We are a fire-protection service company that patrols historic sites at night, and we build our own field equipment.
We need a four-wheeled inspection robot vehicle that finds its way round, looks for heat and can put out a small fire.

1. 60 a year. This is a premium product: a failure on site costs us more than the machine.
2. Driving straight, it passes an 850 mm clear doorway. Length at most 1,250 mm, height with the camera down at most 900 mm, mass at most 140 kg.
3. It turns on the spot and moves sideways without dragging its tyres over old stone floors. Patrol speed at least 1.3 m/s.
4. Standing level, it clears 75 mm. All four wheels stay down with a 40 mm stone under any one.
5. It climbs short 15° ramps and stands on them without power. A dead robot can be towed away.
6. Colour and thermal views all round, from 25° below level to 75° above, with the camera axis raised to at least 950 mm. The raised head bears a 200 N pull by hand.
7. It carries our 4 kg dry-powder extinguisher: 160 mm across, 500 mm long, 14 bar, squeeze valve, G1/4 outlet, dip tube to choice. It reaches 3 m, aims 12° up and down, and shuts if power fails.
8. Our extension hose latches on by hand. Its plug is 100 mm across, with an 84 mm groove, 14 mm wide, 8 mm from the end.
9. It runs on 48 V, patrols for three hours, and backs on to our dock, whose two contacts stand 265 mm high and 52 mm apart.
10. One stop button removes drive torque, sets the brakes and shuts the extinguisher without software. Cameras and radio stay on.
11. It works outdoors in rain and dust.
12. One technician changes a tyre, and reaches battery and extinguisher, with hand tools.
13. Our trade is small-batch metal and plastic work. We can't pay for hardened moulds or dies, and two fitters do the assembly.

**Design reasoning**

**Four wheels that roll every way**

The floors decide the running gear. With fixed wheels, a turn on the spot at 140 kg drags the tyres sideways: 0.8 × 1,373 N × 0.402 m is about 440 N m. Four wheels with 30 N m peak give only 4 × 200 N × 0.311 m = 249 N m. Skid steering fails on torque and on the floors. Car-type steering can't move sideways. So each wheel steers through 180°, which gives it every rolling direction, as it can run either way.

Shafts from the body can't follow that, so the motors sit in the hubs. On 15° at 140 kg each wheel needs 1,373 N × sin 15° × 0.15 m / 4 = 13.3 N m. I take direct-drive outer-rotor motors of 12 N m rated and 30 peak. At 95 rpm a 300 mm tyre runs 1.49 m/s. A spring-applied brake of 20 N m holds each wheel: of four 16 N m brakes with one worn or freed, the other three would give only 48 N m against the 53 needed. For the stronger springs its body is 31 mm long, and its coil takes 20 W. A key at each hub frees it for towing on two rear eyes.

The axle turns in a 6005 and a 6004 bearing inside a fixed spindle. The rim's own web closes the motor, so the outer wheel face only clamps the airless tyre. Eight M5 screws free it, and the motor stays shut.

**Steering above the tyre**

The steering axis lies 17 mm inboard of the tyre's middle. Turning while parked, the 138 mm tread reaches 52 mm to one side of the axis and 86 mm to the other, a mean arm of 37 mm: 343 N × 0.8 × 0.037 m = 10 N m. A 0.3 N m motor on a 100:1 strain wave reducer gives 22 N m after losses. A planetary gearbox would need separate kingpin bearings and more height over the tyre; this reducer's crossed-roller bearing is the kingpin. Side scrub tilts it with 343 × 0.8 × 0.35 m = 96 N m, against 187 running. I allow a kerb blow of 770 N at the ground, or 270 N m, against 770 N m static.

The motor, the driver and all of the reducer but its output disc lie inside the arm's round pad. Loose cores pass through the hollow motor shaft and twist a quarter turn each way, so no slip ring is needed.

**Arms and springs**

With a 40 mm stone under one wheel, a rigid frame would lift another. Each wheel therefore hangs on a swing arm with 10° of bump and 6° of droop, which is 46 mm up and 28 mm down at the wheel. The shocks act 125 mm from the pivots. Springs of 16 N/mm in front and 27 N/mm behind, both pressed 16 mm at ride height, hold about 32 and 54 N m; battery and mast load the rear more.

Two 32005 tapered bearings carry each arm. Their pressure points are 27 mm apart, so a 220 N m kerb moment puts 8 kN on each, against 32 kN static.

An arm milled from solid would start as a block of about 106 × 365 × 308 mm, 32 kg, for a piece of about 3.4 kg. I have it investment-cast in A356 with cored bores, as wax patterns need no hardened die, and only the seats and holes are machined. Uprights, hub carriers and shock brackets are milled 6061, the shafts turned 42CrMo4.

**A folded tub with the weight low**

A tube frame would still need a floor and walls against splashes. A 3 mm 5052 tub, laser-cut and bent, gives both; welded bulkheads and a 12 mm middle frame stiffen it. The shock brackets straddle that frame on 10 mm fitted screws, 28 mm apart. A 1,300 N shock load has 855 N upward, 125 mm outside the screws: 107 N m / 28 mm, plus half the lift, makes 4.2 kN on the worse screw, or 27 MPa in double shear.

The extinguisher can't stand in the tub. Battery, board box, computer and middle frame take 557 of its 639 mm, and 82 is left for a 160 mm cylinder. It lies above the battery in two straps, with a bent dip tube, and a fork on the valve's flats stops it sliding or rolling.

I keep the cylinder's own squeeze valve, so a serviced cylinder with the bent tube and 26 mm flats drops straight in. A 300 N spring-return actuator presses the lever 90 mm from its pivot, with the stem at 18 mm: 1,500 N on the stem, and none without power. The nozzle tilts ±15° on a 5 N m servo; its 1.7 kg, about 80 mm ahead of the axis, ask 1.3 N m. Two sprung catches reach in to 43 mm radius, into the hose plug's groove, and swing out to about 52 mm to let the plug pass.

**A mast that stays up**

A belt lift would need a brake to hold the head when power fails. A Tr16 × 4 screw locks itself, and at 450 rpm lifts 30 mm/s. It needs about 0.7 N m for 400 N; the motor has 0.9. A 65 mm tube slides in a 100 mm one on acetal guides. Spring plungers take up the 0.2 mm play: at full lift their rows are 133 mm apart and press with 100 N each, which holds 13 N m. Pan runs endlessly over a slip ring, and tilt from −30° to +90°, both on self-locking worm gears.

**Covers without hard tooling**

The shell is vacuum-formed from ABS, which one simple tool allows. That asks for 1° of draft, rounded hollow edges and shallow seats. Both ends are sawn off and closed with flat bonded plates. Smaller covers with bosses and pockets are sintered in PA12, then painted.

**Wires that stop it**

The 48 V, 30 Ah battery feeds the drives through two contactors in series. The stop button's two channels hold these, and are the only supply of the brake coils and of the drivers' torque-off inputs. Opening them also cuts the release actuator. Computer, cameras and radio run on a 24 V supply that stays on. One 8 mm hybrid cable loops to each corner and unplugs on the arm.

**Building and opening it**

The fitters weld and coat the chassis, then fit beams, nozzle, electrics and battery. The mast is built aside and lowered in; extinguisher, arms, hubs and head follow, and the shell comes last. Eight screws from below and one plug free the shell, which lifts and slides forward under the parked head. There is no hatch, so every cylinder change means taking it off.

**Check against the brief**

- Size: met. Width is 762 mm, length 1,128, and height 801 with the camera down and level; tilted up it reaches about 902, so it travels level. With the wheels crosswise it is about 890 mm wide, so it takes doors only straight.
- Mass: met on estimate. I set out from 110 kg, but the pieces add up to about 126; to be weighed.
- Turning on the spot and sideways: met once the wheels are set, as 180° of steering gives every rolling direction. Setting them misses it. Parked, the tread scrubs round up to 86 mm from the axis. Steering on the move can't yet avoid that, as a wheel turns only 24° toward its arm, where turning on the spot asks 54° of all four and moving sideways 90° of two. Before release the arms must be reshaped to allow 90° each way, and the control must then steer only on the move; what that leaves on old stone is to be tested. Speed: met, 1.49 m/s.
- Clearance: met, 87 mm under the arm bosses. 40 mm stone: met, 46 mm of bump travel, and no other wheel droops more than about 13 of its 28 mm.
- 15° ramp: met on peak torque only; I expect about 12° continuously. Holding: met, 20 N m against 13.3, and with one brake worn or freed the other three hold with 60 N m against 53. Towing: met with the wheels straight; if it dies in a turn, they must first be forced round by hand, which is to be tested.
- View: met, −30° to +90°, axis at 1,058 mm.
- Finding its way: lidar, inertial unit and distance sensors are in the model; the software is still to be written and tried.
- 200 N pull: missed at the camera. Sideways at its front, 200 N × 0.22 m = 44 N m twists a pan gear of 4 N m peak; up or down at its front, 200 N × 0.13 m = 26 N m twists an equal tilt gear. Both must drive through slipping clutches set below 4 N m, so that the head yields until the pull runs through its axis. How it then finds its angle again, and whether camera and cable can swing straight down, has to be worked out. At the yoke it makes about 19 MPa in the pan post's 20 mm neck and under 10 in the mast tubes. The printed yoke and the mast's foot joint are to be tested. Above 13 N m the head rocks within its play.
- Extinguisher: carried, 160 by 500 mm, if its valve has the 26 mm flats. Aim: met, ±15°. Shutting without power: met. 3 m reach and hose latch: to be tested.
- Three hours: to be tested. 1,440 Wh allow 480 W on average; brakes, computer, sensors and lamps take about 150.
- Dock: met; upright strips cover 223 to 307 mm of height, and 8 to 44 mm each side of the middle for contacts at 26, and are the rearmost point.
- Stop: met by the wiring. Rain and dust: to be tested.
- Service with hand tools: met for battery and extinguisher, though the battery comes out only after the extinguisher, with the cables that cross its edges unplugged and drawn aside. Not shown for the tyre: its bore is 2% under the rim's, so the force to draw it off has to be worked out, and a puller added if hands can't. Tooling: met, no hardened moulds or dies. Assembly by two fitters: to be tested. Cost: not costed.

Besides the pan and tilt gears and the steering range, two weak spots remain. The steering has no brake, and its reducer isn't sized for hitting a wall at full speed. Before release I must work out whether friction holds the wheels on course when a stop cuts the torque, or add a motor brake, and size a front bumper that keeps the blow within the reducer's ratings.

I haven't yet put the two clutches into the model below, and I won't release it without them.

design.py (build123d, millimetres) builds the pieces and their assembly, and ends with product, the parts list, where each made piece names the folder of its shop programs. Its other words: bodies: what moves as one, the first standing still; joins: how the copies of a body hold; joints: a tree, each at 0 in the pose drawn; stops: copies that meet at the end of a range; loops: pins that close a linkage; couples: gears, screws, belts and cables; followers: pushed along until they touch; rolls: how it runs on the floor; springs: their two ends; cables: drawn only; order: each copy with the way it comes from, and how far; show: about six seconds of the product at work; along: threaded on before the wire is fixed; bends: pressed aside as the other moves; yearly: how many are made in a year; spec: the ratings, loads, sizes and flows of such a product; drives: what moves each axis; tools: tool points with their payload; unit: two parts of one bought reducer or screw. Part 1 of 6:

FILE: design.py
"""Four-wheeled fire-patrol robot: four steered hub motors on swing arms, a lifting camera mast and an extinguisher in the barrel.

The nose points to -y and the robot's left side to +x. Stations along an axle are distances from the robot's middle plane.
"""

import math
from collections import defaultdict
from contextlib import contextmanager
from functools import cache
from typing import NamedTuple

from build123d import *


X, Y, Z = Vector(1, 0, 0), Vector(0, 1, 0), Vector(0, 0, 1)
ON_FLOOR = (Align.CENTER, Align.CENTER, Align.MIN)


class Arc(NamedTuple):
    """A corner of a profile that is reached along an arc; a positive radius turns clockwise."""
    u: float
    v: float
    radius: float


class Holes(NamedTuple):
    """Like holes: their mouths, the way the drill goes, and a counterbore (diameter, depth) or countersink (diameter) at the mouth."""
    at: list
    along: Vector
    d: float
    depth: float
    pitch: float = 0
    through: bool = True
    counterbore: tuple = ()
    countersink: float = 0
    reamed: bool = False


PITCH = {3: 0.5, 4: 0.7, 5: 0.8, 6: 1.0, 8: 1.25}
CLEARANCE = {3: 3.4, 4: 4.5, 5: 5.5, 6: 6.6, 8: 9.0}
RUN_OUT = 2.5  # pitches drilled beyond a blind thread
SUNK_HEAD = 9.6  # the countersink that takes an ISO 10642 M4 head under a round face
BUSH_D, GROMMET_D = 12, 20  # the holes for a slit cable bush, and for a split grommet, which an Ethernet plug passes
ACCESS_D = 8  # a hole for a key, shut by a rubber plug
PILOT, PILOT_CLEARANCE, FINE_PILOT = 3.3, 4.6, 2.3  # for 4.2 and 2.9 thread-forming screws in PA12 and in sheet
PRESS, WIDE_PRESS, SLIP, WIDE_SLIP = 0.04, 0.09, 0.06, 0.2  # on diameter, added to or taken off the shaft; seats over 40 across and plastics take the wider press, pilots over 120 the wider slip
SEAT, THIN_SEAT = 0.01, 0.005  # a bearing's seat in light metal is N7, a thin-section bearing's K6: so much under the ring's radius


def clear(size, at, along, depth, **more):
    return Holes(at, along, CLEARANCE[size], depth, **more)


def tapped(size, at, along, depth, through=False, pitch=0, **more):
    return Holes(at, along, size, depth, pitch or PITCH[size], through, **more)


def polar(radius, angle, z=0):
    return Vector(radius * math.cos(math.radians(angle)), radius * math.sin(math.radians(angle)), z)


def circle_of(count, radius, z=0, start=0):
    return [polar(radius, start + 360 * k / count, z) for k in range(count)]


def corners_of(x, y, z=0, centre=(0, 0)):
    return [Vector(centre[0] + i * x, centre[1] + j * y, z) for i, j in ((1, 1), (-1, 1), (-1, -1), (1, -1))]


def mirrored(half):
    """An outline that is symmetric about its second axis, from its right half."""
    return [*half, *((-u, v, *rest) for u, v, *rest in reversed(half) if u)]


def tube(bore, outside, start, end, edge=0):
    """The profile of a plain ring or disc."""
    broken = (edge,) if edge else ()
    inner = broken if bore else ()
    return [(bore / 2, start, *inner), (outside / 2, start, *broken), (outside / 2, end, *broken), (bore / 2, end, *inner)]


def groove(surface, start, end, floor):
    """The four corners that a groove adds to a profile's outside."""
    return [(surface, start), (floor, start), (floor, end), (surface, end)]


# ---------------------------------------------------------------- axes

TYRE_R, TYRE_WIDTH, HALF_TRACK, HALF_BASE = 150, 138, 311, 402
STEER_X, STEER_RANGE, STEER_RATIO = 294, (-24, 156), 100  # toward the arm, away from it
PIVOT_Y, PIVOT_Z, SWING_RANGE = 134, 131, (-6, 10)  # droop, bump
SHOCK_X, SHOCK_TOP, SHOCK_FOOT = 258, (52, 369), (170, 266)  # eyes as (y, z)
MAST_Y, LIFT_RANGE = 472, (-123, 177)  # right down, the head still clears the antennas at any tilt
AIM_Y, AIM_RANGE = -286, (-15, 15)
TILT_RANGE = (-30, 90)

# ---------------------------------------------------------------- wheel and hub motor, along the axle

TYRE_SHOULDER_R, TYRE_CELLS, TYRE_CELL_ROWS = 142, 55, ((134, 10), (122, 8))
TYRE_STRETCH = 0.978  # its bore is moulded so much under the rim's
TREAD_PITCHES, TREAD_GROOVES, SIPE = 22, (-38, -13, 13, 38), 2
FLANGE_R, STEP_R, FACE_STEP_R, RIM_R, FLANGE_T = 114, 106, 103, 89, 8
RING_X, RIM_X, FACE_X, FACE_OUT = 241, 258, 356, 381
WINDOW_FLOOR, FACE_HUB, CAP_SEAT, CAP_R, SPOKES = 359, 373, 364, 40, 8
LONG_WINDOW = [(47, -13), (62, -20), (76, -13), (99, -15), (99, 15), (76, 13), (62, 20), (47, 13)]
SHORT_WINDOW = [(67, -5), (78, -13.5), (99, -18), (99, 18), (78, 13.5), (67, 5)]
WINDOW_CORNER, FACET_FOOT, FACET_HALF = 4.2, (52, 365), 5  # the bevel at a long window's inner end rises at 45 degrees from this radius and station
RING_SCREWS, FACE_SCREWS, AXLE_SCREWS, SPINDLE_SCREWS = circle_of(8, 100), circle_of(SPOKES, 80), circle_of(6, 23), circle_of(6, 31, start=30)
MOTOR_X, MOTOR_STACK, STATOR_R, ROTOR_R, STATOR_BORE, STATOR_TEETH = 284, 24, 78, 86, 60, 27
MAGNET_X, MAGNET_END, MAGNET_POLES = MOTOR_X - 4, MOTOR_X + MOTOR_STACK + 2, 30
HALL_X, HALL_R, HALL_ANGLE, HALL_SCREWS = 275, (44, 77), 40, [polar(50, angle) for angle in (-28, 28)]
SEAL_X, SEAL_BORE, SEAL_D, SEAL_T = 248, 160, 180, 10
HOUSING_X, BRAKE_X, UPRIGHT_X, CARRIER_X, COVER_X, SPINDLE_X = 145, 205, 200, 215, 233, 237
INNER_BEARING_X, OUTER_BEARING_X, AXLE_FLANGE_X, AXLE_END = 230, 319, 343, 176
GUIDE_D, GUIDE_END, AXLE_BORE = 22, 372, (16, 100)  # the rim rides on this pilot before its magnets reach the stator
WEB_T, REGISTER_R, REGISTER_T, FACE_RECESS = 4, 75, 2.5, 5  # the rim's own web closes the motor, so the wheel face only clamps the tyre
HOUSING_R, SPIGOT_R, PILOT_D, LEAD_R, LEAD_SIDE = 58.5, 53, 50, 48, 4
BRAKE_D, BRAKE_T, BRAKE_SHAFT, BRAKE_FLAT = 88, 31, 14, 12.5
BRAKE_SCREWS, DRIVER_SCREWS = circle_of(3, 38), circle_of(3, 36, start=60)
HAND_RELEASE_X, HAND_RELEASE_R, HAND_RELEASE_KEY = 192, 51, 5  # a quarter turn of this cam frees the brake without power; the key reaches it through a plugged hole
HOUSING_SCREW_X, HOUSING_SCREW_ANGLES = 210, (45, 135, 225, 315)
SPACER_T, LEAD_X = 2, 224
WHEEL_SOCKET, SOCKET_HEIGHT, PLUG_HEIGHT = (12, 1), 10, 24  # the hub unplugs on top of its carrier
SHAFT_THREAD, SHAFT_NUT_D, SHAFT_NUT_T = (20, 1), 32, 9.6  # for the GUK lock nuts on axles, pivots and pan post

RIM = [(94, RIM_X, 0.4), (STEP_R, RIM_X), (STEP_R, RIM_X + FLANGE_T, 0.5), (RIM_R, RIM_X + FLANGE_T), (RIM_R, FACE_X, 1), (REGISTER_R - WIDE_SLIP / 2, FACE_X), (REGISTER_R - WIDE_SLIP / 2, FACE_X + REGISTER_T, 0.5),
       (GUIDE_D / 2, FACE_X + REGISTER_T), (GUIDE_D / 2, AXLE_FLANGE_X, 0.3), (76, AXLE_FLANGE_X), (ROTOR_R - 1, AXLE_FLANGE_X - 3), (ROTOR_R - 1, MAGNET_END), (ROTOR_R, MAGNET_END), (ROTOR_R, RIM_X + 2.5, 0.5), (94, RIM_X + 2.5)]
RIM_WELL = tube(GUIDE_D + 8, 2 * REGISTER_R - 5, AXLE_FLANGE_X + WEB_T, FACE_X + REGISTER_T)
RIM_HOLES = [tapped(5, [p + Z * RIM_X for p in RING_SCREWS], Z, FLANGE_T, True), tapped(5, [p + Z * FACE_X for p in FACE_SCREWS], -Z, 8.5)]
WEB_HOLES = clear(6, [p + Z * (AXLE_FLANGE_X + WEB_T) for p in AXLE_SCREWS], -Z, WEB_T)
JACK_HOLES = tapped(6, circle_of(2, AXLE_SCREWS[0].X, AXLE_FLANGE_X + WEB_T, 90), -Z, WEB_T, True)  # two screws let the rim down against the magnets' pull, and lift it off
INNER_RING = [(SEAL_D / 2, RING_X, 1), (FLANGE_R, RING_X, 1.5), (FLANGE_R, RING_X + FLANGE_T), (STEP_R, RING_X + FLANGE_T), (STEP_R, RIM_X), (94 - WIDE_SLIP / 2, RIM_X), (94 - WIDE_SLIP / 2, RIM_X + 2, 0.4),
              (85, RIM_X + 2), (85, SEAL_X + SEAL_T), (SEAL_D / 2, SEAL_X + SEAL_T)]
RING_HOLES = clear(5, [p + Z * RING_X for p in RING_SCREWS], Z, RIM_X - RING_X, counterbore=(9.5, 5))
RING_RECESS = (93, 110, 5, 4.5)  # radii, depth, and the angle left on each side of a screw
WHEEL_FACE = [(35, FACE_X + FACE_RECESS), (REGISTER_R, FACE_X + FACE_RECESS), (REGISTER_R, FACE_X, 0.5), (FACE_STEP_R, FACE_X, 0.5), (FACE_STEP_R, FACE_OUT - FLANGE_T), (FLANGE_R, FACE_OUT - FLANGE_T),
              (FLANGE_R, FACE_OUT, 1.5), (100, FACE_OUT), (44, FACE_HUB), (CAP_R, FACE_HUB, 0.5), (CAP_R, CAP_SEAT), (35, CAP_SEAT)]
FACE_HOLES = clear(5, [p + Z * WINDOW_FLOOR for p in FACE_SCREWS], -Z, WINDOW_FLOOR - FACE_X)
CAP_GROOVE, CAP_RING = (3, 6.15, 38.05), (76, 2.5)  # from, to, radius; its O-ring, squeezed 22%, holds the cap
PRY_GROOVE = (8.5, 10.1, CAP_R - 2)  # level with the wheel face, for a blade
HUB_CAP = [(35.5, 0), (CAP_R - 0.1, 0, 0.5), *groove(CAP_R - 0.1, *CAP_GROOVE), *groove(CAP_R - 0.1, *PRY_GROOVE), (CAP_R - 0.1, 11), Arc(CAP_R - 4.1, 15, -4), (31, 15), (27, 12), (0, 12), (0, 8.5), (35.5, 8.5)]
SPINDLE_NECK = (SPINDLE_X + 12, MOTOR_X - 4)
SPINDLE = [(21 - SEAT, INNER_BEARING_X, 0.5), (PILOT_D / 2 - SLIP / 2, INNER_BEARING_X, 0.5), (PILOT_D / 2 - SLIP / 2, SPINDLE_X), (38, SPINDLE_X), (38, SPINDLE_NECK[0], 0.5), (25, SPINDLE_NECK[0]), (25, SPINDLE_NECK[1]),
           (32, SPINDLE_NECK[1]), (32, MOTOR_X), (STATOR_BORE / 2 + WIDE_PRESS / 2, MOTOR_X), (STATOR_BORE / 2 + WIDE_PRESS / 2, MOTOR_X + MOTOR_STACK), (27.5, MOTOR_X + MOTOR_STACK + 4), (27.5, OUTER_BEARING_X + 12, 0.5),
           (23.5 - SEAT, OUTER_BEARING_X + 12, 0.5), (23.5 - SEAT, OUTER_BEARING_X), (19, OUTER_BEARING_X), (19, INNER_BEARING_X + 12), (21 - SEAT, INNER_BEARING_X + 12)]
SPINDLE_HOLES = tapped(6, [p + Z * SPINDLE_X for p in SPINDLE_SCREWS], Z, 12, True)
AXLE_THREAD = (INNER_BEARING_X - SPACER_T - 12, INNER_BEARING_X - 1)
AXLE = [(3.05, AXLE_END), (BRAKE_SHAFT / 2 - 0.02, AXLE_END, 0.5), (BRAKE_SHAFT / 2 - 0.02, AXLE_THREAD[0]), (10, AXLE_THREAD[0], 0.8), (10, INNER_BEARING_X + 12), (12, INNER_BEARING_X + 12, 0.4), (12, OUTER_BEARING_X - 2),
        (12.5, OUTER_BEARING_X), (12.5, OUTER_BEARING_X + 12), (15.5, OUTER_BEARING_X + 12), (15.5, AXLE_FLANGE_X - 8), (29, AXLE_FLANGE_X - 8, 0.5), (29, AXLE_FLANGE_X, 0.5), (GUIDE_D / 2 - SLIP / 2, AXLE_FLANGE_X),
        (GUIDE_D / 2 - SLIP / 2, GUIDE_END, 1), (AXLE_BORE[0] / 2, GUIDE_END), (AXLE_BORE[0] / 2, GUIDE_END - AXLE_BORE[1]), (0, GUIDE_END - AXLE_BORE[1] - 0.3 * AXLE_BORE[0]), (0, AXLE_END + 3), (3.05, AXLE_END + 3)]
AXLE_HOLES = tapped(6, [p + Z * AXLE_FLANGE_X for p in AXLE_SCREWS], -Z, 8, True)
AXLE_FLAT = (AXLE_END, BRAKE_X - 3)
AXLE_SPACER = tube(20.1, 26, 0, SPACER_T)
MOTOR_COVER = [(PILOT_D / 2, COVER_X, 0.4), (61, COVER_X, 0.5), (61, 246), (SEAL_BORE / 2 - 1, 249), (SEAL_BORE / 2, 250), (SEAL_BORE / 2, 259), (SEAL_BORE / 2 - 1, 262), (76, 262), (76, 252), (58, 249), (58, SPINDLE_X),
               (PILOT_D / 2, SPINDLE_X, 0.4)]
COVER_HOLES = [clear(6, [p + Z * SPINDLE_X for p in SPINDLE_SCREWS], -Z, SPINDLE_X - COVER_X), Holes([Vector(-LEAD_R, -LEAD_SIDE, SPINDLE_X)], -Z, BUSH_D, SPINDLE_X - COVER_X)]
BRAKE_HOUSING = [(0, HOUSING_X), (50, HOUSING_X), (56, HOUSING_X + 8), (56, 176), (HOUSING_R, 179), (HOUSING_R, CARRIER_X, 0.4), (SPIGOT_R, CARRIER_X, 0.5), (SPIGOT_R, HOUSING_X + 9), (48, HOUSING_X + 3),
                 (0, HOUSING_X + 3)]
HOUSING_HOLES = [clear(4, [polar(HOUSING_R, angle, HOUSING_SCREW_X)], polar(-1, angle), 6.5, countersink=SUNK_HEAD) for angle in HOUSING_SCREW_ANGLES]
RELEASE_ACCESS = Holes([Vector(0, -HOUSING_R, HAND_RELEASE_X)], Y, ACCESS_D, HOUSING_R - SPIGOT_R + 1)
CARRIER_BORE, CARRIER_RELIEF = 40, tube(78, 112, COVER_X - 11, COVER_X)
TAB_HALF, TAB_TOP = 43, 100  # the carrier's tab rises toward its own -X
UPRIGHT_SCREWS = [Vector(-height, y) for height in (68, 88) for y in (-33, 33)]
CARRIER_HOLES = [clear(6, [p + Z * BRAKE_X for p in SPINDLE_SCREWS], Z, COVER_X - BRAKE_X, counterbore=(11, 13)), tapped(5, [p + Z * BRAKE_X for p in BRAKE_SCREWS], Z, 12),
                 tapped(8, [p + Z * CARRIER_X for p in UPRIGHT_SCREWS], Z, COVER_X - CARRIER_X, True)]
CARRIER_CROSS_HOLES = [*(tapped(4, [polar(SPIGOT_R, angle, HOUSING_SCREW_X)], polar(-1, angle), 8) for angle in HOUSING_SCREW_ANGLES),
                       tapped(WHEEL_SOCKET[0], [Vector(-TAB_TOP, LEAD_SIDE, LEAD_X)], X, 10, pitch=WHEEL_SOCKET[1]), Holes([Vector(-TAB_TOP, LEAD_SIDE, LEAD_X)], X, 10, TAB_TOP - LEAD_R)]

# ---------------------------------------------------------------- steering, heights above the floor

PAD_R, PAD_Z, PAD_EDGE, PAD_CROWN = 53, 348, 384, 395
PAD_SCREWS, PAD_SCREW_SEAT, OUTPUT_SCREWS = circle_of(6, 43, start=30), 379, circle_of(6, 26, start=30)
UPRIGHT_TOP, UPRIGHT_PLATE, UPRIGHT_HALF, UPRIGHT_FOOT, UPRIGHT_DISC_R, GUSSET = 346, 16, 34, 209, 52, (32, 46)
UPRIGHT_LEDGE = (15, 4)  # along the top's inner edge: width, depth
GEAR_D, GEAR_T, OUTPUT_D, OUTPUT_Z = 100, 12, 66, 340  # the reducer's flange lies in the pad, and its output in the upright
SPLINE_D, SPLINE_BORE, SPLINE_TOP, WAVE_D, WAVE_Z = 70, 52, 367, (20, 50), (359, 365)  # its circular spline and wave generator
STEER_BEARING_Z, END_FLOAT = (351, 366.5), 0.1  # the shaft is shut in between two 6803 bearings
STEER_MOTOR_D, STEER_MOTOR_Z, STEER_ROTOR_D, STEER_ROTOR_Z, STEER_ROTOR_BORE = 50, (368.5, 383.5), 28, (373, 380), 16
MOTOR_HOUSING_D, MOTOR_HOUSING_SCREWS, PAD_CEILING = 66, circle_of(3, 29, start=60), 388
STEER_DRIVER_D, STEER_DRIVER_Z, ENCODER_Z = 63, (384, 385.6), (380, 382)  # the driver reads a ring on the motor's shaft from 1 above it
TERMINAL_HALF, TERMINAL_Z = 6.9, 373  # the driver's terminal block hangs in a notch of the housing, and clocks the board
# The cores of the wheel's lead lie loose in a sleeve through the hollow shaft. They are laid straight at mid steering, and twist a quarter turn each way
CORE_SLEEVE, CORE_FLANGE, CORE_SCREWS = (9.5, 12.5), (30, 16, 3), [Y * 11, Y * -11]  # bore and outside
CORE_BEND, SPOUT_X, CORES = 9, -17, [(2.2, 1.3), (2.2, -1.3), (1.8, 3.6), (1.8, -3.6)]  # 48 V twice, the CAN pair and the stop pair: diameter, and place across the sleeve
FEED_X, FEED_HALF, FEED_HEIGHT, FEED_ROOM = (12, 19), 6, 4, (42, 390.5)  # their push-in terminals on the driver, and the recess over them: diameter, top
STEERING_SHAFT = [(6.75, STEER_BEARING_Z[0]), (8.5, STEER_BEARING_Z[0], 0.3), (8.5, STEER_BEARING_Z[0] + 5), (9.5, STEER_BEARING_Z[0] + 5), (9.5, WAVE_Z[0]), (WAVE_D[0] / 2 + PRESS / 2, WAVE_Z[0], 0.3),
                  (WAVE_D[0] / 2 + PRESS / 2, WAVE_Z[1]), (11, WAVE_Z[1]), (11, WAVE_Z[1] + 1), (9.5, WAVE_Z[1] + 1), (9.5, STEER_BEARING_Z[1]), (8.5, STEER_BEARING_Z[1]), (8.5, STEER_ROTOR_Z[0], 0.3),
                  (STEER_ROTOR_BORE / 2 - 0.02, STEER_ROTOR_Z[0]), (STEER_ROTOR_BORE / 2 - 0.02, ENCODER_Z[1], 0.3), (6.75, ENCODER_Z[1])]
BEARING_LIP, BOSS_R = (STEER_BEARING_Z[1] + 5 + END_FLOAT, STEER_ROTOR_Z[0] - 0.4), 15
MOTOR_HOUSING = [(13 - THIN_SEAT, SPLINE_TOP - 1.5, 0.3), (SPLINE_BORE / 2 - SLIP / 2, SPLINE_TOP - 1.5, 0.4), (SPLINE_BORE / 2 - SLIP / 2, SPLINE_TOP), (MOTOR_HOUSING_D / 2, SPLINE_TOP), (MOTOR_HOUSING_D / 2, STEER_DRIVER_Z[1] - 0.2, 0.3),
                 (STEER_DRIVER_D / 2 + SLIP / 2, STEER_DRIVER_Z[1] - 0.2, 0.3), (STEER_DRIVER_D / 2 + SLIP / 2, STEER_DRIVER_Z[0]), (STEER_MOTOR_D / 2 + SLIP / 2, STEER_DRIVER_Z[0], 0.4),
                 (STEER_MOTOR_D / 2 + SLIP / 2, BEARING_LIP[1]), (11.5, BEARING_LIP[1]), (11.5, BEARING_LIP[0]), (13 - THIN_SEAT, BEARING_LIP[0])]
STATOR_ROOM = tube(2 * BOSS_R, STEER_MOTOR_D + SLIP, STEER_MOTOR_Z[0], BEARING_LIP[1])
MOTOR_HOUSING_HOLES = clear(3, [p + Z * STEER_DRIVER_Z[0] for p in MOTOR_HOUSING_SCREWS], -Z, STEER_DRIVER_Z[0] - SPLINE_TOP)
UPRIGHT_UNDER = UPRIGHT_TOP - UPRIGHT_PLATE
UPRIGHT_HOLES = [clear(5, [p + Z * UPRIGHT_UNDER for p in OUTPUT_SCREWS], Z, OUTPUT_Z - UPRIGHT_UNDER, counterbore=(9.5, 5)), Holes([Z * UPRIGHT_UNDER], Z, CORE_SLEEVE[1] + 0.2, OUTPUT_Z - UPRIGHT_UNDER),
                 tapped(3, [p + Z * UPRIGHT_UNDER for p in CORE_SCREWS], Z, 6.5)]
OUTPUT_SEAT = Holes([Z * UPRIGHT_TOP], -Z, OUTPUT_D + SLIP, UPRIGHT_TOP - OUTPUT_Z, through=False, countersink=OUTPUT_D + SLIP + 1)
UPRIGHT_FOOT_HOLES = clear(8, [Vector(UPRIGHT_X - STEER_X, p.Y, TYRE_R - p.X) for p in UPRIGHT_SCREWS], X, CARRIER_X - UPRIGHT_X)

# ---------------------------------------------------------------- swing arm (the left rear one, where it stands) and shock

ARM_X, ARM_BOSS_R, ARM_EDGE = (241, 275), 44, 3
CLEVIS_RISE, CLEVIS_SLOPE, CLEVIS_LENGTH, CLEVIS_WIDTH, CLEVIS_GAP, CLEVIS_BASE, CLEVIS_SCREW = 22, 52, 52, 32, 20.4, 6, 20
CLEVIS_UP = polar(1, CLEVIS_SLOPE + 90)
CLEVIS_AT = Vector(*SHOCK_FOOT) - CLEVIS_UP * CLEVIS_RISE
ARM_BACK = [(218, 299), (250, 340), (290, 368), (335, 385), (HALF_BASE, 389)]  # from the clevis to the pad
ARM_BELLY = [(345, PAD_Z - 1), (312, 330), (272, 293), (234, 241), (205, 183)]  # from the pad to the boss
ARM_FLARE = (270, 330)  # where the outer face starts toward the pad, and the x at which it meets it
BAY_D, BAY_AT, BAY_ANGLE, BAY_TOP = 18, 35, 240, 384  # the cable's room beside the driver's terminals
BAY = Vector(STEER_X, HALF_BASE) + polar(BAY_AT, BAY_ANGLE)
LEAD_MOUTH, LEAD_END, LEAD_HOLE = Vector(ARM_X[0], 310, 360), BAY + Z * 376, 13  # the cable's way into the pad, which its plug passes
LEAD_WAY = (LEAD_END - LEAD_MOUTH).normalized()
CORNER_CABLE, CORNER_PLUG, CLIP_REACH, CLIP_T = 8, (12, 50), 14, 1.5  # each arm unplugs at its clip
ARM_CLIP = Vector(ARM_X[0], 228, 266)
ARM_POCKET, ARM_POCKET_DEPTH = [(116, 172), (168, 154), (200, 190), (226, 242), (212, 252), (176, 208)], 26  # in the inner face
PIVOT_CAP_R, PIVOT_CAP_LENGTH, PIVOT_CAP_SCREWS = 40, 24, circle_of(4, 33, start=45)
PIVOT_CAP = [(27, 0, 0.5), (PIVOT_CAP_R, 0), (PIVOT_CAP_R, 13), (PIVOT_CAP_R - 1, 13), (PIVOT_CAP_R - 1, 15), (PIVOT_CAP_R, 15), (PIVOT_CAP_R, PIVOT_CAP_LENGTH, 1), (0, PIVOT_CAP_LENGTH), (0, PIVOT_CAP_LENGTH - 3), (27, PIVOT_CAP_LENGTH - 3)]
PIVOT_CAP_HOLES = clear(4, [p + Z * PIVOT_CAP_LENGTH for p in PIVOT_CAP_SCREWS], -Z, PIVOT_CAP_LENGTH, counterbore=(8, 4))
BEAM_END, BEAM_HALF, BEAM_Z, BEAM_ROUND = 190, 33, (100, 180), 12
BEAM_STEP = (154, 2)  # outside the flange that lies on the tub, the top steps down: from, depth
PIVOT_FLANGE, PIVOT_FLANGE_T, PIVOT_SCREW, PIVOT_SPACER_T = 60, 12, 19, 4
PIVOT_THREAD = (ARM_X[1] + 1.5, ARM_X[1] + PIVOT_SPACER_T + 12)
PIVOT_SPIGOT, PIVOT_BORE = 28, 22
PIVOT_SHAFT = [(0, ARM_X[0] - 11 + 0.3 * PIVOT_BORE), (PIVOT_BORE / 2, ARM_X[0] - 11), (PIVOT_BORE / 2, BEAM_END - 6), (PIVOT_SPIGOT / 2 - SLIP / 2, BEAM_END - 6, 0.8), (PIVOT_SPIGOT / 2 - SLIP / 2, BEAM_END),
               (38, BEAM_END), (38, BEAM_END + PIVOT_FLANGE_T), (16.5, BEAM_END + PIVOT_FLANGE_T), (16.5, ARM_X[0], 0.4), (12.5, ARM_X[0]),
               (12.5, PIVOT_THREAD[0], 0.5), (10, PIVOT_THREAD[0]), (10, PIVOT_THREAD[1], 0.8), (0, PIVOT_THREAD[1])]
PIVOT_HOLES = clear(8, corners_of(PIVOT_SCREW, PIVOT_SCREW, BEAM_END + PIVOT_FLANGE_T), -Z, PIVOT_FLANGE_T)
PIVOT_SPACER = tube(25.1, 32, 0, PIVOT_SPACER_T)
PAD_HOLES = clear(8, [p + Z * PAD_CROWN for p in PAD_SCREWS], -Z, PAD_CROWN - PAD_Z - GEAR_T, counterbore=(14.5, PAD_CROWN - PAD_SCREW_SEAT))
ARM_HOLES = [PAD_HOLES._replace(at=[p + Vector(STEER_X, HALF_BASE) for p in PAD_HOLES.at]),
             tapped(4, [Vector(ARM_X[1], PIVOT_Y + p.X, PIVOT_Z + p.Y) for p in PIVOT_CAP_SCREWS], -X, 12),
             tapped(5, [Vector(SHOCK_X, *tuple(CLEVIS_AT + polar(side * CLEVIS_SCREW, CLEVIS_SLOPE))[:2]) for side in (1, -1)], -Vector(0, CLEVIS_UP.X, CLEVIS_UP.Y), 12),
             tapped(4, [ARM_CLIP], X, 10), Holes([LEAD_MOUTH - LEAD_WAY * 12], LEAD_WAY, LEAD_HOLE, (LEAD_END - LEAD_MOUTH).length + 12)]
PAD_BORES = [(GEAR_D + SLIP, PAD_Z + GEAR_T), (SPLINE_D + 0.4, SPLINE_TOP + 0.5), (MOTOR_HOUSING_D + 1, PAD_CEILING), FEED_ROOM]  # diameter, top
# Two 32005 tapered roller bearings stand back to back, preloaded by the shaft's nut. Their pressure points lie 27 apart, so a kerb's 220 N m put 8 kN on each, a quarter of its static rating
PIVOT_BEARING, CUP_WIDTH, CUP_RACE = (25, 47, 15), 11.5, (18.7, 22)  # bore, outside and width; the cup's own width, and its race's radii
ARM_SEAT_D, ARM_SEAT_DEPTH, ARM_SHOULDER_D = PIVOT_BEARING[1] - 2 * SEAT, PIVOT_BEARING[2], 41
SHOCK_LENGTH, SHOCK_EYE, EYE_D, EYE_WIDTH, EYE_BUSH = math.dist(SHOCK_TOP, SHOCK_FOOT), 20, 22, 14, 14  # an eye is 26 over its corners, so the preload ring passes it
SPRING_D, SPRING_SEATS, SPRING_FREE = 48, (24, 116), 108  # seats count from the top eye
SPRING_COILS = {"Front spring": (5, 5), "Rear spring": (6, 6.5)}  # wire, active coils: 16 and 27 N/mm, as the rear carries battery and mast
DAMPER_THREAD = (17, 45)  # M30 x 1.5
PRELOAD_RING = [(15, -7, 1), (25, -7, 1), (25, 0, 0.5), (17.5, 0), (17.5, 4, 0.5), (15, 4, 1)]
PRELOAD_HOLES = [Holes([polar(25, angle, -3.5)], polar(-1, angle), 3.5, 5, through=False) for angle in (0, 180)]  # for the hook spanner

# ---------------------------------------------------------------- shell, nose, turret and rear housing

WALL, SHELL_WALL, DRAFT, GLUE_GAP = 3.5, 3.6, 1, 0.1  # the walls of the printed covers and of the formed shell
LEAN = math.tan(math.radians(DRAFT))
BARREL_Z, DECK_Z, DECK_T = 290, 320, 3
SHELL_FRONT, SHELL_REAR, SHELL_HEM, SHELL_STEPS = -315, 390, 262, 48
COLLAR_R, COLLAR_LENGTH, COLLAR_BORE_R, COLLAR_BACK = 172, 27, 156, (24, 40)  # its back falls so much in so much
# y, crown z, then (x, z) of the spine's edge and foot, the shoulder's top and edge, the crease, the point that the flank bends toward, and the hem
SHELL_ROWS = [
    (-300, 452, (50, 444), (72, 434), (90, 421), (113, 413), (124, 403), (165, 372), (167, 250)),
    (-240, 440, (52, 434), (72, 426), (90, 412), (117, 413), (128, 404), (165, 372), (167, 250)),
    (-185, 434, (56, 428), (74, 422), (92, 408), (120, 412), (131, 403), (165, 372), (167, 250)),
    (-135, 444, (62, 436), (77, 426), (94, 410), (124, 412), (135, 403), (165, 372), (167, 250)),
    (-90, 483, (68, 475), (81, 460), (97, 441), (130, 420), (142, 406), (165, 372), (167, 250)),
    (-45, 514, (72, 506), (84, 492), (99, 475), (139, 451), (153, 436), (164, 395), (167, 250)),
    (10, 527, (74, 516), (85, 503), (100, 486), (142, 470), (156, 457), (164, 410), (167, 250)),
    (80, 533, (76, 519), (86, 506), (101, 491), (143, 476), (156, 464), (164, 420), (167, 250)),
    (155, 535, (77, 520), (87, 508), (101, 494), (143, 479), (156, 467), (164, 420), (167, 250)),
    (230, 534, (78, 519), (88, 509), (101, 498), (140, 481), (152, 468), (160, 420), (163, 250)),
    (310, 531, (79, 517), (88, 510), (100, 502), (129, 478), (139, 464), (146, 420), (149, 250)),
    (SHELL_REAR, 527, (79, 515), (88, 511), (97, 504), (114, 470), (120, 454), (123, 420), (126, 250)),
]
PANEL_X, PANEL_Y, PANEL_TOP = 190, (-30, 232), 412
# a point and the outward way of the panel's face, top bevel, ledge, front bevel, front, rear and two corners
PANEL_FACES = [((PANEL_X, 0, 268), (1, 0, LEAN)), ((PANEL_X - 2.5, 100, PANEL_TOP), (10, -0.2, 9)), ((PANEL_X - 11.5, 100, PANEL_TOP + 8.5), (13.5, -1.5, 41)), ((PANEL_X - 2.5, PANEL_Y[0] + 4, PANEL_TOP), (1, -1, 2 * LEAN)),
               ((PANEL_X - 10.5, PANEL_Y[0] - 4, PANEL_TOP), (0.1, -1, LEAN)), ((PANEL_X - 2.5, PANEL_Y[1], PANEL_TOP), (1, 1, 2 * LEAN)), ((PANEL_X - 10.5, PANEL_Y[0] - 4, PANEL_TOP - 4), (0.4, -1, 1)),
               ((PANEL_X - 2.5, PANEL_Y[1], PANEL_TOP - 9), (1, 0.7, 0.9))]
FORMED_R, SEAT_MARGIN, SEAT_HEIGHT = 4, 3, 50  # the sheet is rounded in hollow edges, and the seats are dished
WINDOW_Y, WINDOW_TOP = (-20, 56), 392  # the shock bracket passes here
FLANK_KNEE, TRIM_R = 305, 4  # the flanks are flat up to here; the router's corners
COLLAR_RELIEF = (22, 26)  # back and up: the collar's lower corners are trimmed for the steered tyres
# high enough to pass over the extinguisher's foot, so the shell draws forward from under the parked head
TAIL_OPENING = mirrored([(90, 402), (91.5, DECK_Z + 8), (116, DECK_Z + 8), (117.5, SHELL_HEM - 10)])
END_T, END_SCRAP = 4, 12  # both ends are sawn off, and flat plates are bonded on
SHELL_ENDS = (SHELL_FRONT + END_T, SHELL_REAR - END_T)
SLASH_X, SLASH_Y, SLASH_PITCH, SLASH_DEPTH, SLASH_SLOPE = 121, 8, 29, 0.8, 3  # shallow, with gentle sides
SLASH = [(-12, -28), (-12, -12), (12, 28), (12, 12)]
BADGE_Y, BADGE_SEAT, BADGE_R = 92, 527, 56
BADGE = [(0, 8), (46, 8), (46, 0), (BADGE_R, 0, 0.5), (BADGE_R, 7), (BADGE_R - 4, 12), (45, 12), (44, 11), (0, 11)]
BADGE_DIMPLE = Holes([polar(48.5, 62, 12)], -Z, 4, 1.5, through=False)
HOOD_Y, HOOD_HALF, HOOD_SEAT, HOOD_HEIGHT = (200, SHELL_REAR - 3), 70, 515, 48
SHELL_SCREW_X, SHELL_SCREW_Y = 150, (-225, -85, 88, 205)  # a straight driver reaches each from below, past the pivot beams
LUG_HALF, LUG_HEIGHT, LUG_FOOT = 8, 12, (30, 32, 4)  # its bonded foot: width, height, thickness
SHORT_LUG, LONG_LUG = 13, PANEL_X - SHELL_WALL - SHELL_SCREW_X - GLUE_GAP  # from the screw to the wall, less the glue

NOSE_LENGTH, NOSE_R, NOSE_BORE_R, NOSE_LEDGE = 71, 155, 110, 24
TYRE_SWEEP = 169  # about the steering axis at the axle's height, whichever way the wheel is steered, with 3 to spare; at full bump it hollows the ring's lower flanks
NOSE_BLOCKS, NOSE_BLOCK_ANGLE = (-6, 42, 90, 138, 186), 30
CHIN = mirrored([(130, -72), (106, -126), (22, -170), (6, -172)])
CHIN_BOSS_R, CHIN_BOSS_TOP = 21, 107
PROXIMITY_AT, RANGER_AT = [Vector(side * 88, -118) for side in (1, -1)], Vector(0, -153)
NOSE_SCREW_R, NOSE_SCREW_ANGLES, NOSE_LUG_HEIGHT = 132, (18, 72, 108, 162, 250, 290), 15
NOSE_SCREWS = [polar(NOSE_SCREW_R, angle) for angle in NOSE_SCREW_ANGLES]
SENSOR_SEATS, SENSOR_WALL, SENSOR_POCKET = [*((at, 12, 18) for at in PROXIMITY_AT), (RANGER_AT, 18, 24)], 6, 6  # place, thread, and the flats of the nut that lies in a pocket behind the wall
LINER_BORE, LINER_SCREWS = 136, circle_of(3, 98, start=30)

TURRET_Y, TURRET_SEAT = -185, 430  # the turret's own heights count from its seat
TURRET_R, TURRET_SKIRT, TURRET_DECK, TURRET_BRIM, TURRET_TOP = 62, 48, 116, 160, 190
TURRET_WALL, TURRET_BACK, TURRET_BOSS = 2.5, 4, (14, 15, 18)  # the back stands so far proud
PEDESTAL_HALF, PEDESTAL_Y = 45, (13, 62)
PLINTH_D, TURRET_FLOOR, LIDAR_LEAD = 84, (108, 111), Y * 28  # the lidar overhangs its plinth and covers its cable's hole
TURRET_DRAINS = [*(polar(52, angle) for angle in (200, 270, 340)), Vector(52, 52), Vector(-52, 52)]  # rain runs out here, over the shell
BRIM_R, BRIM_AHEAD, BRIM_T, TURRET_CAP_HEIGHT = 77, 6, 3, 28
TURRET_CAP_R = TURRET_R - 5  # a square back plate runs up behind lidar and cap
TURRET_PLATE_T, TURRET_SCREWS = 3, corners_of(36, 15, centre=(0, sum(PEDESTAL_Y) / 2))
SPLITTER_SIZE, SPLITTER_AT = (14, 36, 24), Vector(-23, TURRET_Y + sum(PEDESTAL_Y) / 2, TURRET_SEAT - SHELL_WALL - TURRET_PLATE_T)  # the leads of lidar and lamps become one here
TURRET_CAP_SCREWS = [Vector(side * 42, 55) for side in (1, -1)]
LIDAR_D, LIDAR_HEIGHT, LIDAR_SCREWS = 76, 72, [Vector(side * 22, -8) for side in (1, -1)]

LAMP_HEIGHT, LAMP_TAIL, LAMP_FRONT, LAMP_R, LAMP_BOSS_D, LAMP_BOSS_LENGTH, LAMP_BOSS_T = 35, -16, 64, 28, 32, 33, 4
LAMPS = [(0, -288, 466, 0), (122, -95, 435, 84), (-122, -95, 435, -84)]  # x, y, top of the boss, heading
LAMP_BOSS = [(5.25, 0), (5.25, -LAMP_BOSS_T), (13, -LAMP_BOSS_T), (13, -LAMP_BOSS_LENGTH), (LAMP_BOSS_D / 2 - GLUE_GAP, -LAMP_BOSS_LENGTH), (LAMP_BOSS_D / 2 - GLUE_GAP, 0, 1)]  # a cup, bonded into the shell
LAMP_POD = [(0, LAMP_TAIL), (7, LAMP_TAIL), Arc(15, -6, -14), Arc(LAMP_R, LAMP_FRONT - 4, -210), (LAMP_R, LAMP_FRONT), (23, LAMP_FRONT, 0.4), (23, LAMP_FRONT - 14), (18, LAMP_FRONT - 14), (18, 14), (6, 14), (6, -6), (0, -6)]
LAMP_SEAT = 15  # from the lamp's axis to the spot face for its stalk
LAMP_THREAD = tapped(10, [Vector(0, -LAMP_R)], Y, LAMP_R - 3, True, 1, counterbore=(15, LAMP_R - LAMP_SEAT))
LAMP_PLUG = tapped(4, [Y * LAMP_R], -Y, LAMP_R - 5, True, counterbore=(8, LAMP_R - 13))  # the lead is fished through here
LAMP_RING = [(20, -6), (23 + WIDE_PRESS / 2, -6, 0.4), (23 + WIDE_PRESS / 2, 0), (LAMP_R - 0.5, 0), (LAMP_R - 0.5, 5), Arc(22.5, 10, -5), (20, 10)]
STALK_FOOT, STALK_TOP, STALK_FLATS, STALK_COLLAR = -11, LAMP_HEIGHT - LAMP_SEAT, 17, 5
LAMP_STALK = [(2.5, STALK_FOOT), (5, STALK_FOOT, 0.7), (5, 0), (9.5, 0), (9.5, STALK_COLLAR, 0.5), (7, STALK_COLLAR), (7, STALK_TOP, 0.3), (4.3, STALK_TOP), (4.3, STALK_TOP + 2), (5, STALK_TOP + 2),
              (5, STALK_TOP + 8, 0.7), (2.5, STALK_TOP + 8)]

DECK_TOP = DECK_Z + DECK_T  # the rear housing has its plan at this height
REAR_TOP, REAR_HEM, REAR_SKIRT, REAR_WALL = 462, 318, 268, 3
REAR_PLAN = mirrored([(96, 553), (168, 506), (168, 452), (104, 404), (104, 392)])
PILASTER, PILASTER_TOP = [(88, 440), (131, 440), (138, 428), (138, 400), (124, 392), (88, 392)], 446
REAR_LUGS = [*((Vector(side * (168 - REAR_WALL), 479), X * side) for side in (1, -1)), *((Vector(side * 84, 553 - REAR_WALL), Y) for side in (1, -1))]  # on the wall, and toward it
REAR_LUG = 11
REAR_SCREWS = [wall - way * REAR_LUG for wall, way in REAR_LUGS]
ANTENNA_AT, ANTENNA_LENGTH, ANTENNA_BASE = [Vector(side * 134, 508, REAR_TOP) for side in (1, -1)], 208, 20
GUTTER_HALF, GUTTER_Y, GUTTER_Z = 88, (381, 394), (DECK_Z + 25, DECK_Z + 37)  # it catches the rain that falls between shell and housing, and sheds it on both sides of the cradle
BACK_WAY, KEY_WAY = ((way + Z * LEAN).normalized() for way in (Y, X))
KEY_AT, STOP_AT = Vector(138 + (DECK_TOP - 296) * LEAN, 414, 296), Vector(-100, 470, REAR_TOP)  # on top, the stop button is clear of the dock and in reach there
# In the back: the stop's reset button, the receiver for the dock's beacon, the socket for a hand charger and two ultrasonic sensors
RESET_AT, BEACON_AT, INLET_AT, *REAR_SENSORS = (Vector(x, REAR_PLAN[0][1] - (z - DECK_TOP) * LEAN, z) for x, z in ((50, 410), (0, 410), (-50, 410), (72, 365), (-72, 365)))
REAR_HOLES = [Holes(ANTENNA_AT, -Z, 8.4, REAR_WALL), Holes([STOP_AT], -Z, 22.5, REAR_WALL), Holes([KEY_AT], -KEY_WAY, 16.5, REAR_WALL + 0.5),
              *(Holes(at, -BACK_WAY, d + 0.5, REAR_WALL + 0.5) for at, d in (([BEACON_AT], 18), ([RESET_AT, INLET_AT], 16), (REAR_SENSORS, 12)))]

# ---------------------------------------------------------------- camera head: the yoke about the point where pan axis and tilt height meet, the camera about the tilt axis

HEAD_Z, TILT_AHEAD = 881, 90
YOKE_HALF, YOKE_GAP, YOKE_R, YOKE_FLOOR, YOKE_LID, LID_CUP = 112, 76, 41, 8, 3, 4
YOKE_PLAN = mirrored([(76, 52), (YOKE_HALF, 22), (YOKE_HALF, -44)])
YOKE_LID_SCREWS = [Vector(side * x, y) for side in (1, -1) for x, y in ((62, -34), (70, 41))]
CAMERA_HALF, CAMERA_BACK, CAMERA_SEAM, CAMERA_FRONT, CAMERA_FACE_R = 106, -46, -110, -133, 330
CAMERA_EDGE, CAMERA_CROWN = (-34, 4), (-46, 43)  # heights at the sides and in the middle
BARREL_HALF, BARREL_R, BARREL_WALL = 74, 39, 12
WINDOW_X, BEZEL_SEAT = 40, -124
BROW_HALF, BROW = 22, (31, 16)  # the bevel between the windows: its lower edge, and how far back it reaches
CAMERA_FIELD = 1  # behind it the crown is sunk by so much
CAMERA_DIMPLE = Vector(CAMERA_HALF, -60, -27)
CAMERA_SCREWS = [Vector(side * 93, 0, -14) for side in (1, -1)]
MODULE_EAR = 32.5
MODULE_SCREWS = [Vector(side * WINDOW_X + ear * MODULE_EAR, CAMERA_SEAM) for side in (1, -1) for ear in (1, -1)]
BEZEL = [(22, -10), (26, -10, 0.5), (26, 0), (34, 0), (34, 14), (31.5, 17), (30.1, 17), (30.1, 15), (27.1, 15), (27.1, 11), (22, 11)]
GUARD_D, GUARD_T, GUARD_PITCH, GUARD_CELL = 60, 1.5, 9.5, 7.5
TRUNNION_FLANGE_R, TRUNNION_END, TRUNNION_SCREWS = 30.9, 23, circle_of(4, 22, start=45)
FLANGE_GROOVE, FLANGE_RING = (1.2, 3.85, 29.5), (58.5, 2)  # from, to, radius; its O-ring, squeezed 25%, holds the tilt cap
TRUNNION = [(4, TRUNNION_END - YOKE_HALF), (7.5, TRUNNION_END - YOKE_HALF, 0.5), (7.5, BARREL_HALF - YOKE_HALF), (8.75, BARREL_HALF - YOKE_HALF), (8.75, BARREL_HALF + 1 - YOKE_HALF),
            (10, BARREL_HALF + 1 - YOKE_HALF, 0.4), (10, 0), (TRUNNION_FLANGE_R, 0), (TRUNNION_FLANGE_R, FLANGE_GROOVE[0]), (FLANGE_GROOVE[2], FLANGE_GROOVE[0]), (FLANGE_GROOVE[2], FLANGE_GROOVE[1]),
            (TRUNNION_FLANGE_R, FLANGE_GROOVE[1]), (TRUNNION_FLANGE_R, 5, 0.3), (4, 5)]
SLEEVE_D, SLEEVE_LENGTH = 28, 7  # bonded into the camera housing, for a 6802 bearing
BEARING_SLEEVE = [(10.5, -SLEEVE_LENGTH), (SLEEVE_D / 2, -SLEEVE_LENGTH, 0.5), (SLEEVE_D / 2, 0, 0.3), (12 - THIN_SEAT, 0, 0.3), (12 - THIN_SEAT, -5), (10.5, -5)]
TILT_CAP_LIP = (35.5, 1.5)  # a blade goes under it

TILT_CAP = [(TRUNNION_FLANGE_R + 0.1, 0, 0.8), (TILT_CAP_LIP[0], 0), TILT_CAP_LIP, (38, TILT_CAP_LIP[1]), (38, 9), Arc(34, 13, -4), (27, 13), (25.5, 11.5), (0, 11.5), (0, 9), (TRUNNION_FLANGE_R + 0.1, 9)]
WORM_CASE, WORM_T, WORM_SCREW, WORM_BORE, WORM_FLAT = 44, 30, 17, 15, 14
CLAMP_D, CLAMP_END, CLAMP_SLIT, CLAMP_AT = 32, WORM_T + 8.5, 1, Vector(-11.5, 5, WORM_T + 4.5)  # the worm wheel's hub is slit beyond the case, and a screw draws it shut on the shaft
SLIP_RING_RISE = 10  # on spacers, over that hub
PAN_DRIVE_Z, PAN_HUB_SCREWS = -27, circle_of(3, 30, start=60)

# ---------------------------------------------------------------- chassis, where it stands

SHEET, TUB_T, BEND_R = 4, 3, 5
TUB_HALF, TUB_FLOOR, TUB_WALL, TUB_TOP, TUB_Y = 134, 146, 255, 268, (-309, 330)
TUB_FLANGE_X, TUB_FLANGE_Y, INSIDE_FLOOR = 159, (-275, 225), TUB_FLOOR + TUB_T
BULKHEAD_T, MIDDLE_T, FRAME_T, BULKHEAD_R = 6, 12, 10, 150
STAY_Z, STAY_LENGTH = (245, 345), 60  # the stays brace the middle frame when one shock pushes harder than the other
CABLE_SLOT, CABLE_SLOTS = (48, 18), [Vector(side * 84, 297) for side in (1, -1)]
DRAINS = [Vector(side * 112, y) for side in (1, -1) for y in (-290, -25, 25, 310)]
BEAM_SCREWS = [corners_of(114, 18, INSIDE_FLOOR, (0, end * PIVOT_Y)) for end in (-1, 1)]
BEAM_HOLES = tapped(8, corners_of(114, 18, TUB_FLOOR), -Z, 18)
BEAM_POCKET, BEAM_WINDOW = (186, 2 * BEAM_HALF - 10, 105), (150, 26)  # length, width, floor; the window drains it
BEAM_END_POCKETS = [(98, 162, 122), (140, 162, 174)]  # from, to, ceiling
BEAM_END_HOLES = [holes for side in (1, -1) for holes in (tapped(8, [Vector(side * BEAM_END, p.X, PIVOT_Z + p.Y) for p in corners_of(PIVOT_SCREW, PIVOT_SCREW)], X * -side, 20),
                                                           Holes([Vector(side * BEAM_END, 0, PIVOT_Z)], X * -side, PIVOT_SPIGOT, BEAM_END - BEAM_END_POCKETS[1][1] + 2))]
BRACKET_X, BRACKET_HALF, BRACKET_HEIGHT, BRACKET_BOLTS, FRAME_EDGE = (108, SHOCK_X + CLEVIS_WIDTH / 2), 16, 38, (119, 147), 159
EAR_R, FITTED_D, FORK_PLAY = 12, 10, 0.2  # shoulder screws fit the reamed holes of bracket and frame, so the joint bears on them and can't slip
BRACKET_PROUD = 3  # its end block stands so far out between the ears
BRACKET_HOLES = [Holes([Vector(x, -BRACKET_HALF) for x in BRACKET_BOLTS], Y, FITTED_D, 2 * BRACKET_HALF, reamed=True), Holes([Vector(BRACKET_X[1], end * SHOCK_TOP[0]) for end in (1, -1)], -X, 8.1, CLEVIS_WIDTH)]
CLEVIS_HOLES = [clear(5, [Vector(0, side * CLEVIS_SCREW, CLEVIS_BASE) for side in (1, -1)], -Z, CLEVIS_BASE), Holes([Vector(CLEVIS_WIDTH / 2, 0, CLEVIS_RISE)], -X, 8.1, CLEVIS_WIDTH)]
FRONT_GLAND, REAR_GLAND, GLAND_THREAD = Vector(TUB_HALF, -250, 225), Vector(112, TUB_Y[1] + FRAME_T, 200), (20, 1.5)  # wide enough for the corners' plugs
LOOP_CLIP = Vector(TUB_HALF, 315, 240)  # it keeps the rear cable out of the tyre's way
TOW_EYES = [Vector(side * 88, 166) for side in (1, -1)]  # (x, z) on the rear bulkhead
SPLASH_T, SPLASH_Y, SPLASH_TOP = 2, (-24, 68), 400  # plates that close the flanks' windows round the shock brackets
# The right one carries the battery's isolator and the socket for the shell's lamps and lidar: a hand reaches both through the window while the shell is on
ISOLATOR_AT, ISOLATOR_D, ISOLATOR_DEPTH, ISOLATOR_SCREWS, SHELL_SOCKET_AT = Vector(34, 322), 44, 28, circle_of(2, 29, start=45), Vector(38, 364)  # places as (y, z)
ISOLATOR_STUDS, STUD_D, STUD_LENGTH = [Vector(12, side * 11) for side in (1, -1)], 11, 14  # to the loads, from the battery
SHELL_PLUG_OUTLET = Vector(22, 0, 16)
FUSE_BOX_SIZE, FUSE_BOX_AT = (18, 60, 30), Vector(-SHELL_SCREW_X, 146, TUB_TOP)  # on the tub's right flange
RESISTOR_SIZE, RESISTOR_Y, RESISTOR_SCREWS, RESISTOR_LEAD = (140, 40, 20), -78, [X * 76, X * -76], Vector(2, -38)  # the braking resistor hangs in the air under the floor
BATTERY_SIZE, BATTERY_Y, BATTERY_SCREWS = (210, 314, 140), 167, corners_of(80, 120)
COMPUTER_SIZE, COMPUTER_Y, COMPUTER_SCREWS = (190, 115, 55), -238, corners_of(82, 45)
BOX_HALF, BOX_Y, BOX_Z, BOX_WALL, BOX_CORNER = 117, (-178, -62), (160, 264), 3, 6  # the boards' sealed box stands on feet, over the beam's screws
BOX_MIDDLE, BOX_FEET = sum(BOX_Y) / 2, [Vector(side * 100, y) for side in (1, -1) for y in (-172, -70)]
BOX_EAR_D, BOX_EARS = 10, [*corners_of(BOX_HALF + 4, 45, centre=(0, BOX_MIDDLE)), Y * (BOX_Y[0] - 4), Y * (BOX_Y[1] + 4)]
BOX_GASKET, LID_GAP, BOX_LID_T = (6, 3), 2, 2  # the foam is squeezed by a third
ENTRY_X, ENTRY_HEIGHT, ENTRY_WAYS, ENTRY_PITCH = (9, 107), 20, 8, 12  # split rubber strips lie in notches of the walls, so no plug has to pass a hole
ENTRY_Z, BOARD_Z = BOX_Z[1] - ENTRY_HEIGHT / 2, 171
POWER_BOARD, POWER_BOARD_AT = (130, 100), Vector(46, BOX_MIDDLE, BOARD_Z)
RELEASE_BOARD, RELEASE_BOARD_AT, BOARD_MARGIN, BOARD_T = (90, 80), Vector(-66, BOX_MIDDLE, BOARD_Z), 5, 1.6
POWER_PLUGS = {"front right": (-45, -43), "rear right": (-19, -43), "rear left": (7, -43), "front left": (33, -43), "bus": (-59, -22), "converter": (-49, 9), "tap": (-48, 42), "minus": (-34, 42), "plus": (-16, 42),
               "stop loop": (40, 43), "contactors": (1, 43), "enable": (58, 12), "resistor": (56, -7)}
TERMINAL_HOLE = 5.3  # under each of the two M5 terminals, for its screw's tip
RELEASE_PLUGS = {"supply": (-28, 33), "lift": (-12, 33), "limits": (6, 33), "sounder": (24, 33), "release": (-29, -33), "lamps": (-19, -33), "sensors": (-5, -33), "aim": (11, -33), "computer": (27, -33),
                 "enable": (-38.5, -4), "pressure": (39, 4), "head": (39, -12), "rear": (39, 19)}
CHARGER_AT, CHARGER_SIZE, CHARGER_SCREWS, CHARGER_LEAD = Y * 265, (100, 90), corners_of(40, 32), X * -12  # on the cradle's cover: the robot backs on to its dock
CHARGER_REACH, CHARGER_WALL = 30, 4  # a hollow block sets the contacts out, so that they are the first thing to meet the dock
CONVERTER_AT, CONTACTORS_AT, IMU_AT = (-78, 205), [(86, 200), (34, 200)], (0, 265)  # (x, z) on the middle frame
CONVERTER_SIZE, CONTACTOR_SIZE, IMU_SIZE = (60, 76, 32), (46, 52, 50), (30, 30, 16)
CONVERTER_SCREWS, CONTACTOR_SCREWS, IMU_SCREWS = [Y * 44, Y * -44], [Y * 32, Y * -32], [X * 22, X * -22]

# ---------------------------------------------------------------- extinguisher and nozzle

CYLINDER_D, CYLINDER_Z, CYLINDER_Y, VALVE_Y = 160, 385, (-62, 378), -122
SADDLE_TOP, STRAP_SCREW_X, STRAP_T, STRAP_WIDTH, STRAP_BEND, STRAP_END = 372, 95, 1.5, 16, 2, 105
LINER_T, STRAP_R = 5, CYLINDER_D / 2 + 3.3  # the foam under each strap is squeezed by a third
VALVE_R, VALVE_FLATS, OUTLET_Y, OUTLET_DROP = 18, 26, -96, 24
FORK_Y, FORK_POSTS = -64, [Vector(side * 95, 345) for side in (1, -1)]  # the fork's back; it takes the release actuator's thrust and the cylinder's jolts
FORK_POST_LENGTH = -FORK_Y - MIDDLE_T / 2
FORK_POST = [(CLEARANCE[6] / 2, 0), (8, 0, 0.5), (8, FORK_POST_LENGTH, 0.5), (CLEARANCE[6] / 2, FORK_POST_LENGTH)]
LEVER_PIVOT, LEVER_GAP = Vector(18, VALVE_Y - 4, CYLINDER_Z), 2.5  # the gap between lever and thrust pad is set on the pad's thread, and locked
RELEASE_X, RELEASE_STROKE, RELEASE_LENGTH, RELEASE_FLANGE, RELEASE_SCREWS = -72, 20, 160, (58, 28, 5), corners_of(24, 9)
ROD_END, THRUST_PAD = RELEASE_LENGTH + 2, (20, 4, 20)  # the pad's diameter, thickness and stud
AIM_HALF, AIM_BASE, AIM_CHEEK, AIM_SCREWS, AIM_SERVO_SCREWS = 50, 150, (47, 72), corners_of(30, 66), [Y * 28, Y * -28]
BUSH_START = 25.4  # from the nozzle's axis; between the carrier and the cheek the bush can't walk out
AIM_BUSH = [(5.1, BUSH_START), (9, BUSH_START, 0.4), (9, AIM_HALF), (6.5 + WIDE_PRESS / 2, AIM_HALF), (6.5 + WIDE_PRESS / 2, AIM_HALF + SHEET, 0.4), (5.1, AIM_HALF + SHEET)]
BOOT_HOLE, BOOT_CUFF = 70, (24.4, 27)  # the cuff's radii; it is stretched over the carrier
# the nozzle's own Z points ahead, from the aiming axis
NOZZLE_SEAT, NOZZLE_MOUTH, NOZZLE_R, NOZZLE_FLANGE_R, NOZZLE_FLANGE_T, NOZZLE_FLAT, THROAT_R = 66, 168, 57, 50, 6, 23, 6
ORIFICE_R, NOZZLE_RING = 3, (20, 2)  # the orifice meters 0.4 kg a second; the O-ring is squeezed 25%
NOZZLE = [(ORIFICE_R, NOZZLE_SEAT - 1), (THROAT_R, NOZZLE_SEAT - 4), (12 - SLIP / 2, NOZZLE_SEAT - 4, 0.5), (12 - SLIP / 2, NOZZLE_SEAT), (NOZZLE_FLANGE_R, NOZZLE_SEAT, 0.5), (NOZZLE_FLANGE_R, NOZZLE_SEAT + NOZZLE_FLANGE_T),
          (30, NOZZLE_SEAT + NOZZLE_FLANGE_T), (30, 94), (NOZZLE_R, 130), (NOZZLE_R, NOZZLE_MOUTH, 0.8), (NOZZLE_R - 4, NOZZLE_MOUTH, 0.8), (NOZZLE_R - 5, 134), (27, 102), (22, 102), (22, 98), (ORIFICE_R, 98)]
NOZZLE_BOLTS = circle_of(8, 42, start=22.5)
NOZZLE_SLOT, NOZZLE_NOTCH = (106, 155, 14), (55, 22, 26)  # from, to, width; radius, depth, half angle
LINK_SCREW_Y, LINK_SCREW_Z, LINK_PIN, LINK_T = 11, 84, (49, 97), 8
NOZZLE_HOLES = [clear(5, [p + Z * NOZZLE_SEAT for p in NOZZLE_BOLTS], Z, NOZZLE_FLANGE_T),
                *(tapped(5, [Vector(side * NOZZLE_FLAT, y, LINK_SCREW_Z) for y in (LINK_SCREW_Y, -LINK_SCREW_Y)], X * -side, 10) for side in (1, -1))]
LINK_BLOCK, LINK_BLOCK_HALF = [(NOZZLE_FLAT, 77), (56, 77), (56, 104), (42, 104), (34.8, 94.4), Arc(30, 92, 6), (NOZZLE_FLAT, 92)], 17
# The links are catches for the coupling of an extension hose, which pushes them open
LINK_SLOT_FLOOR, LINK_TAIL, LINK_SWING = 39, (43, 78), 12
LINK_SPRING_D, LINK_SPRING_WIRE, LINK_SPRING_COILS, LINK_SPRING_FREE = 6, 0.8, 12, 25
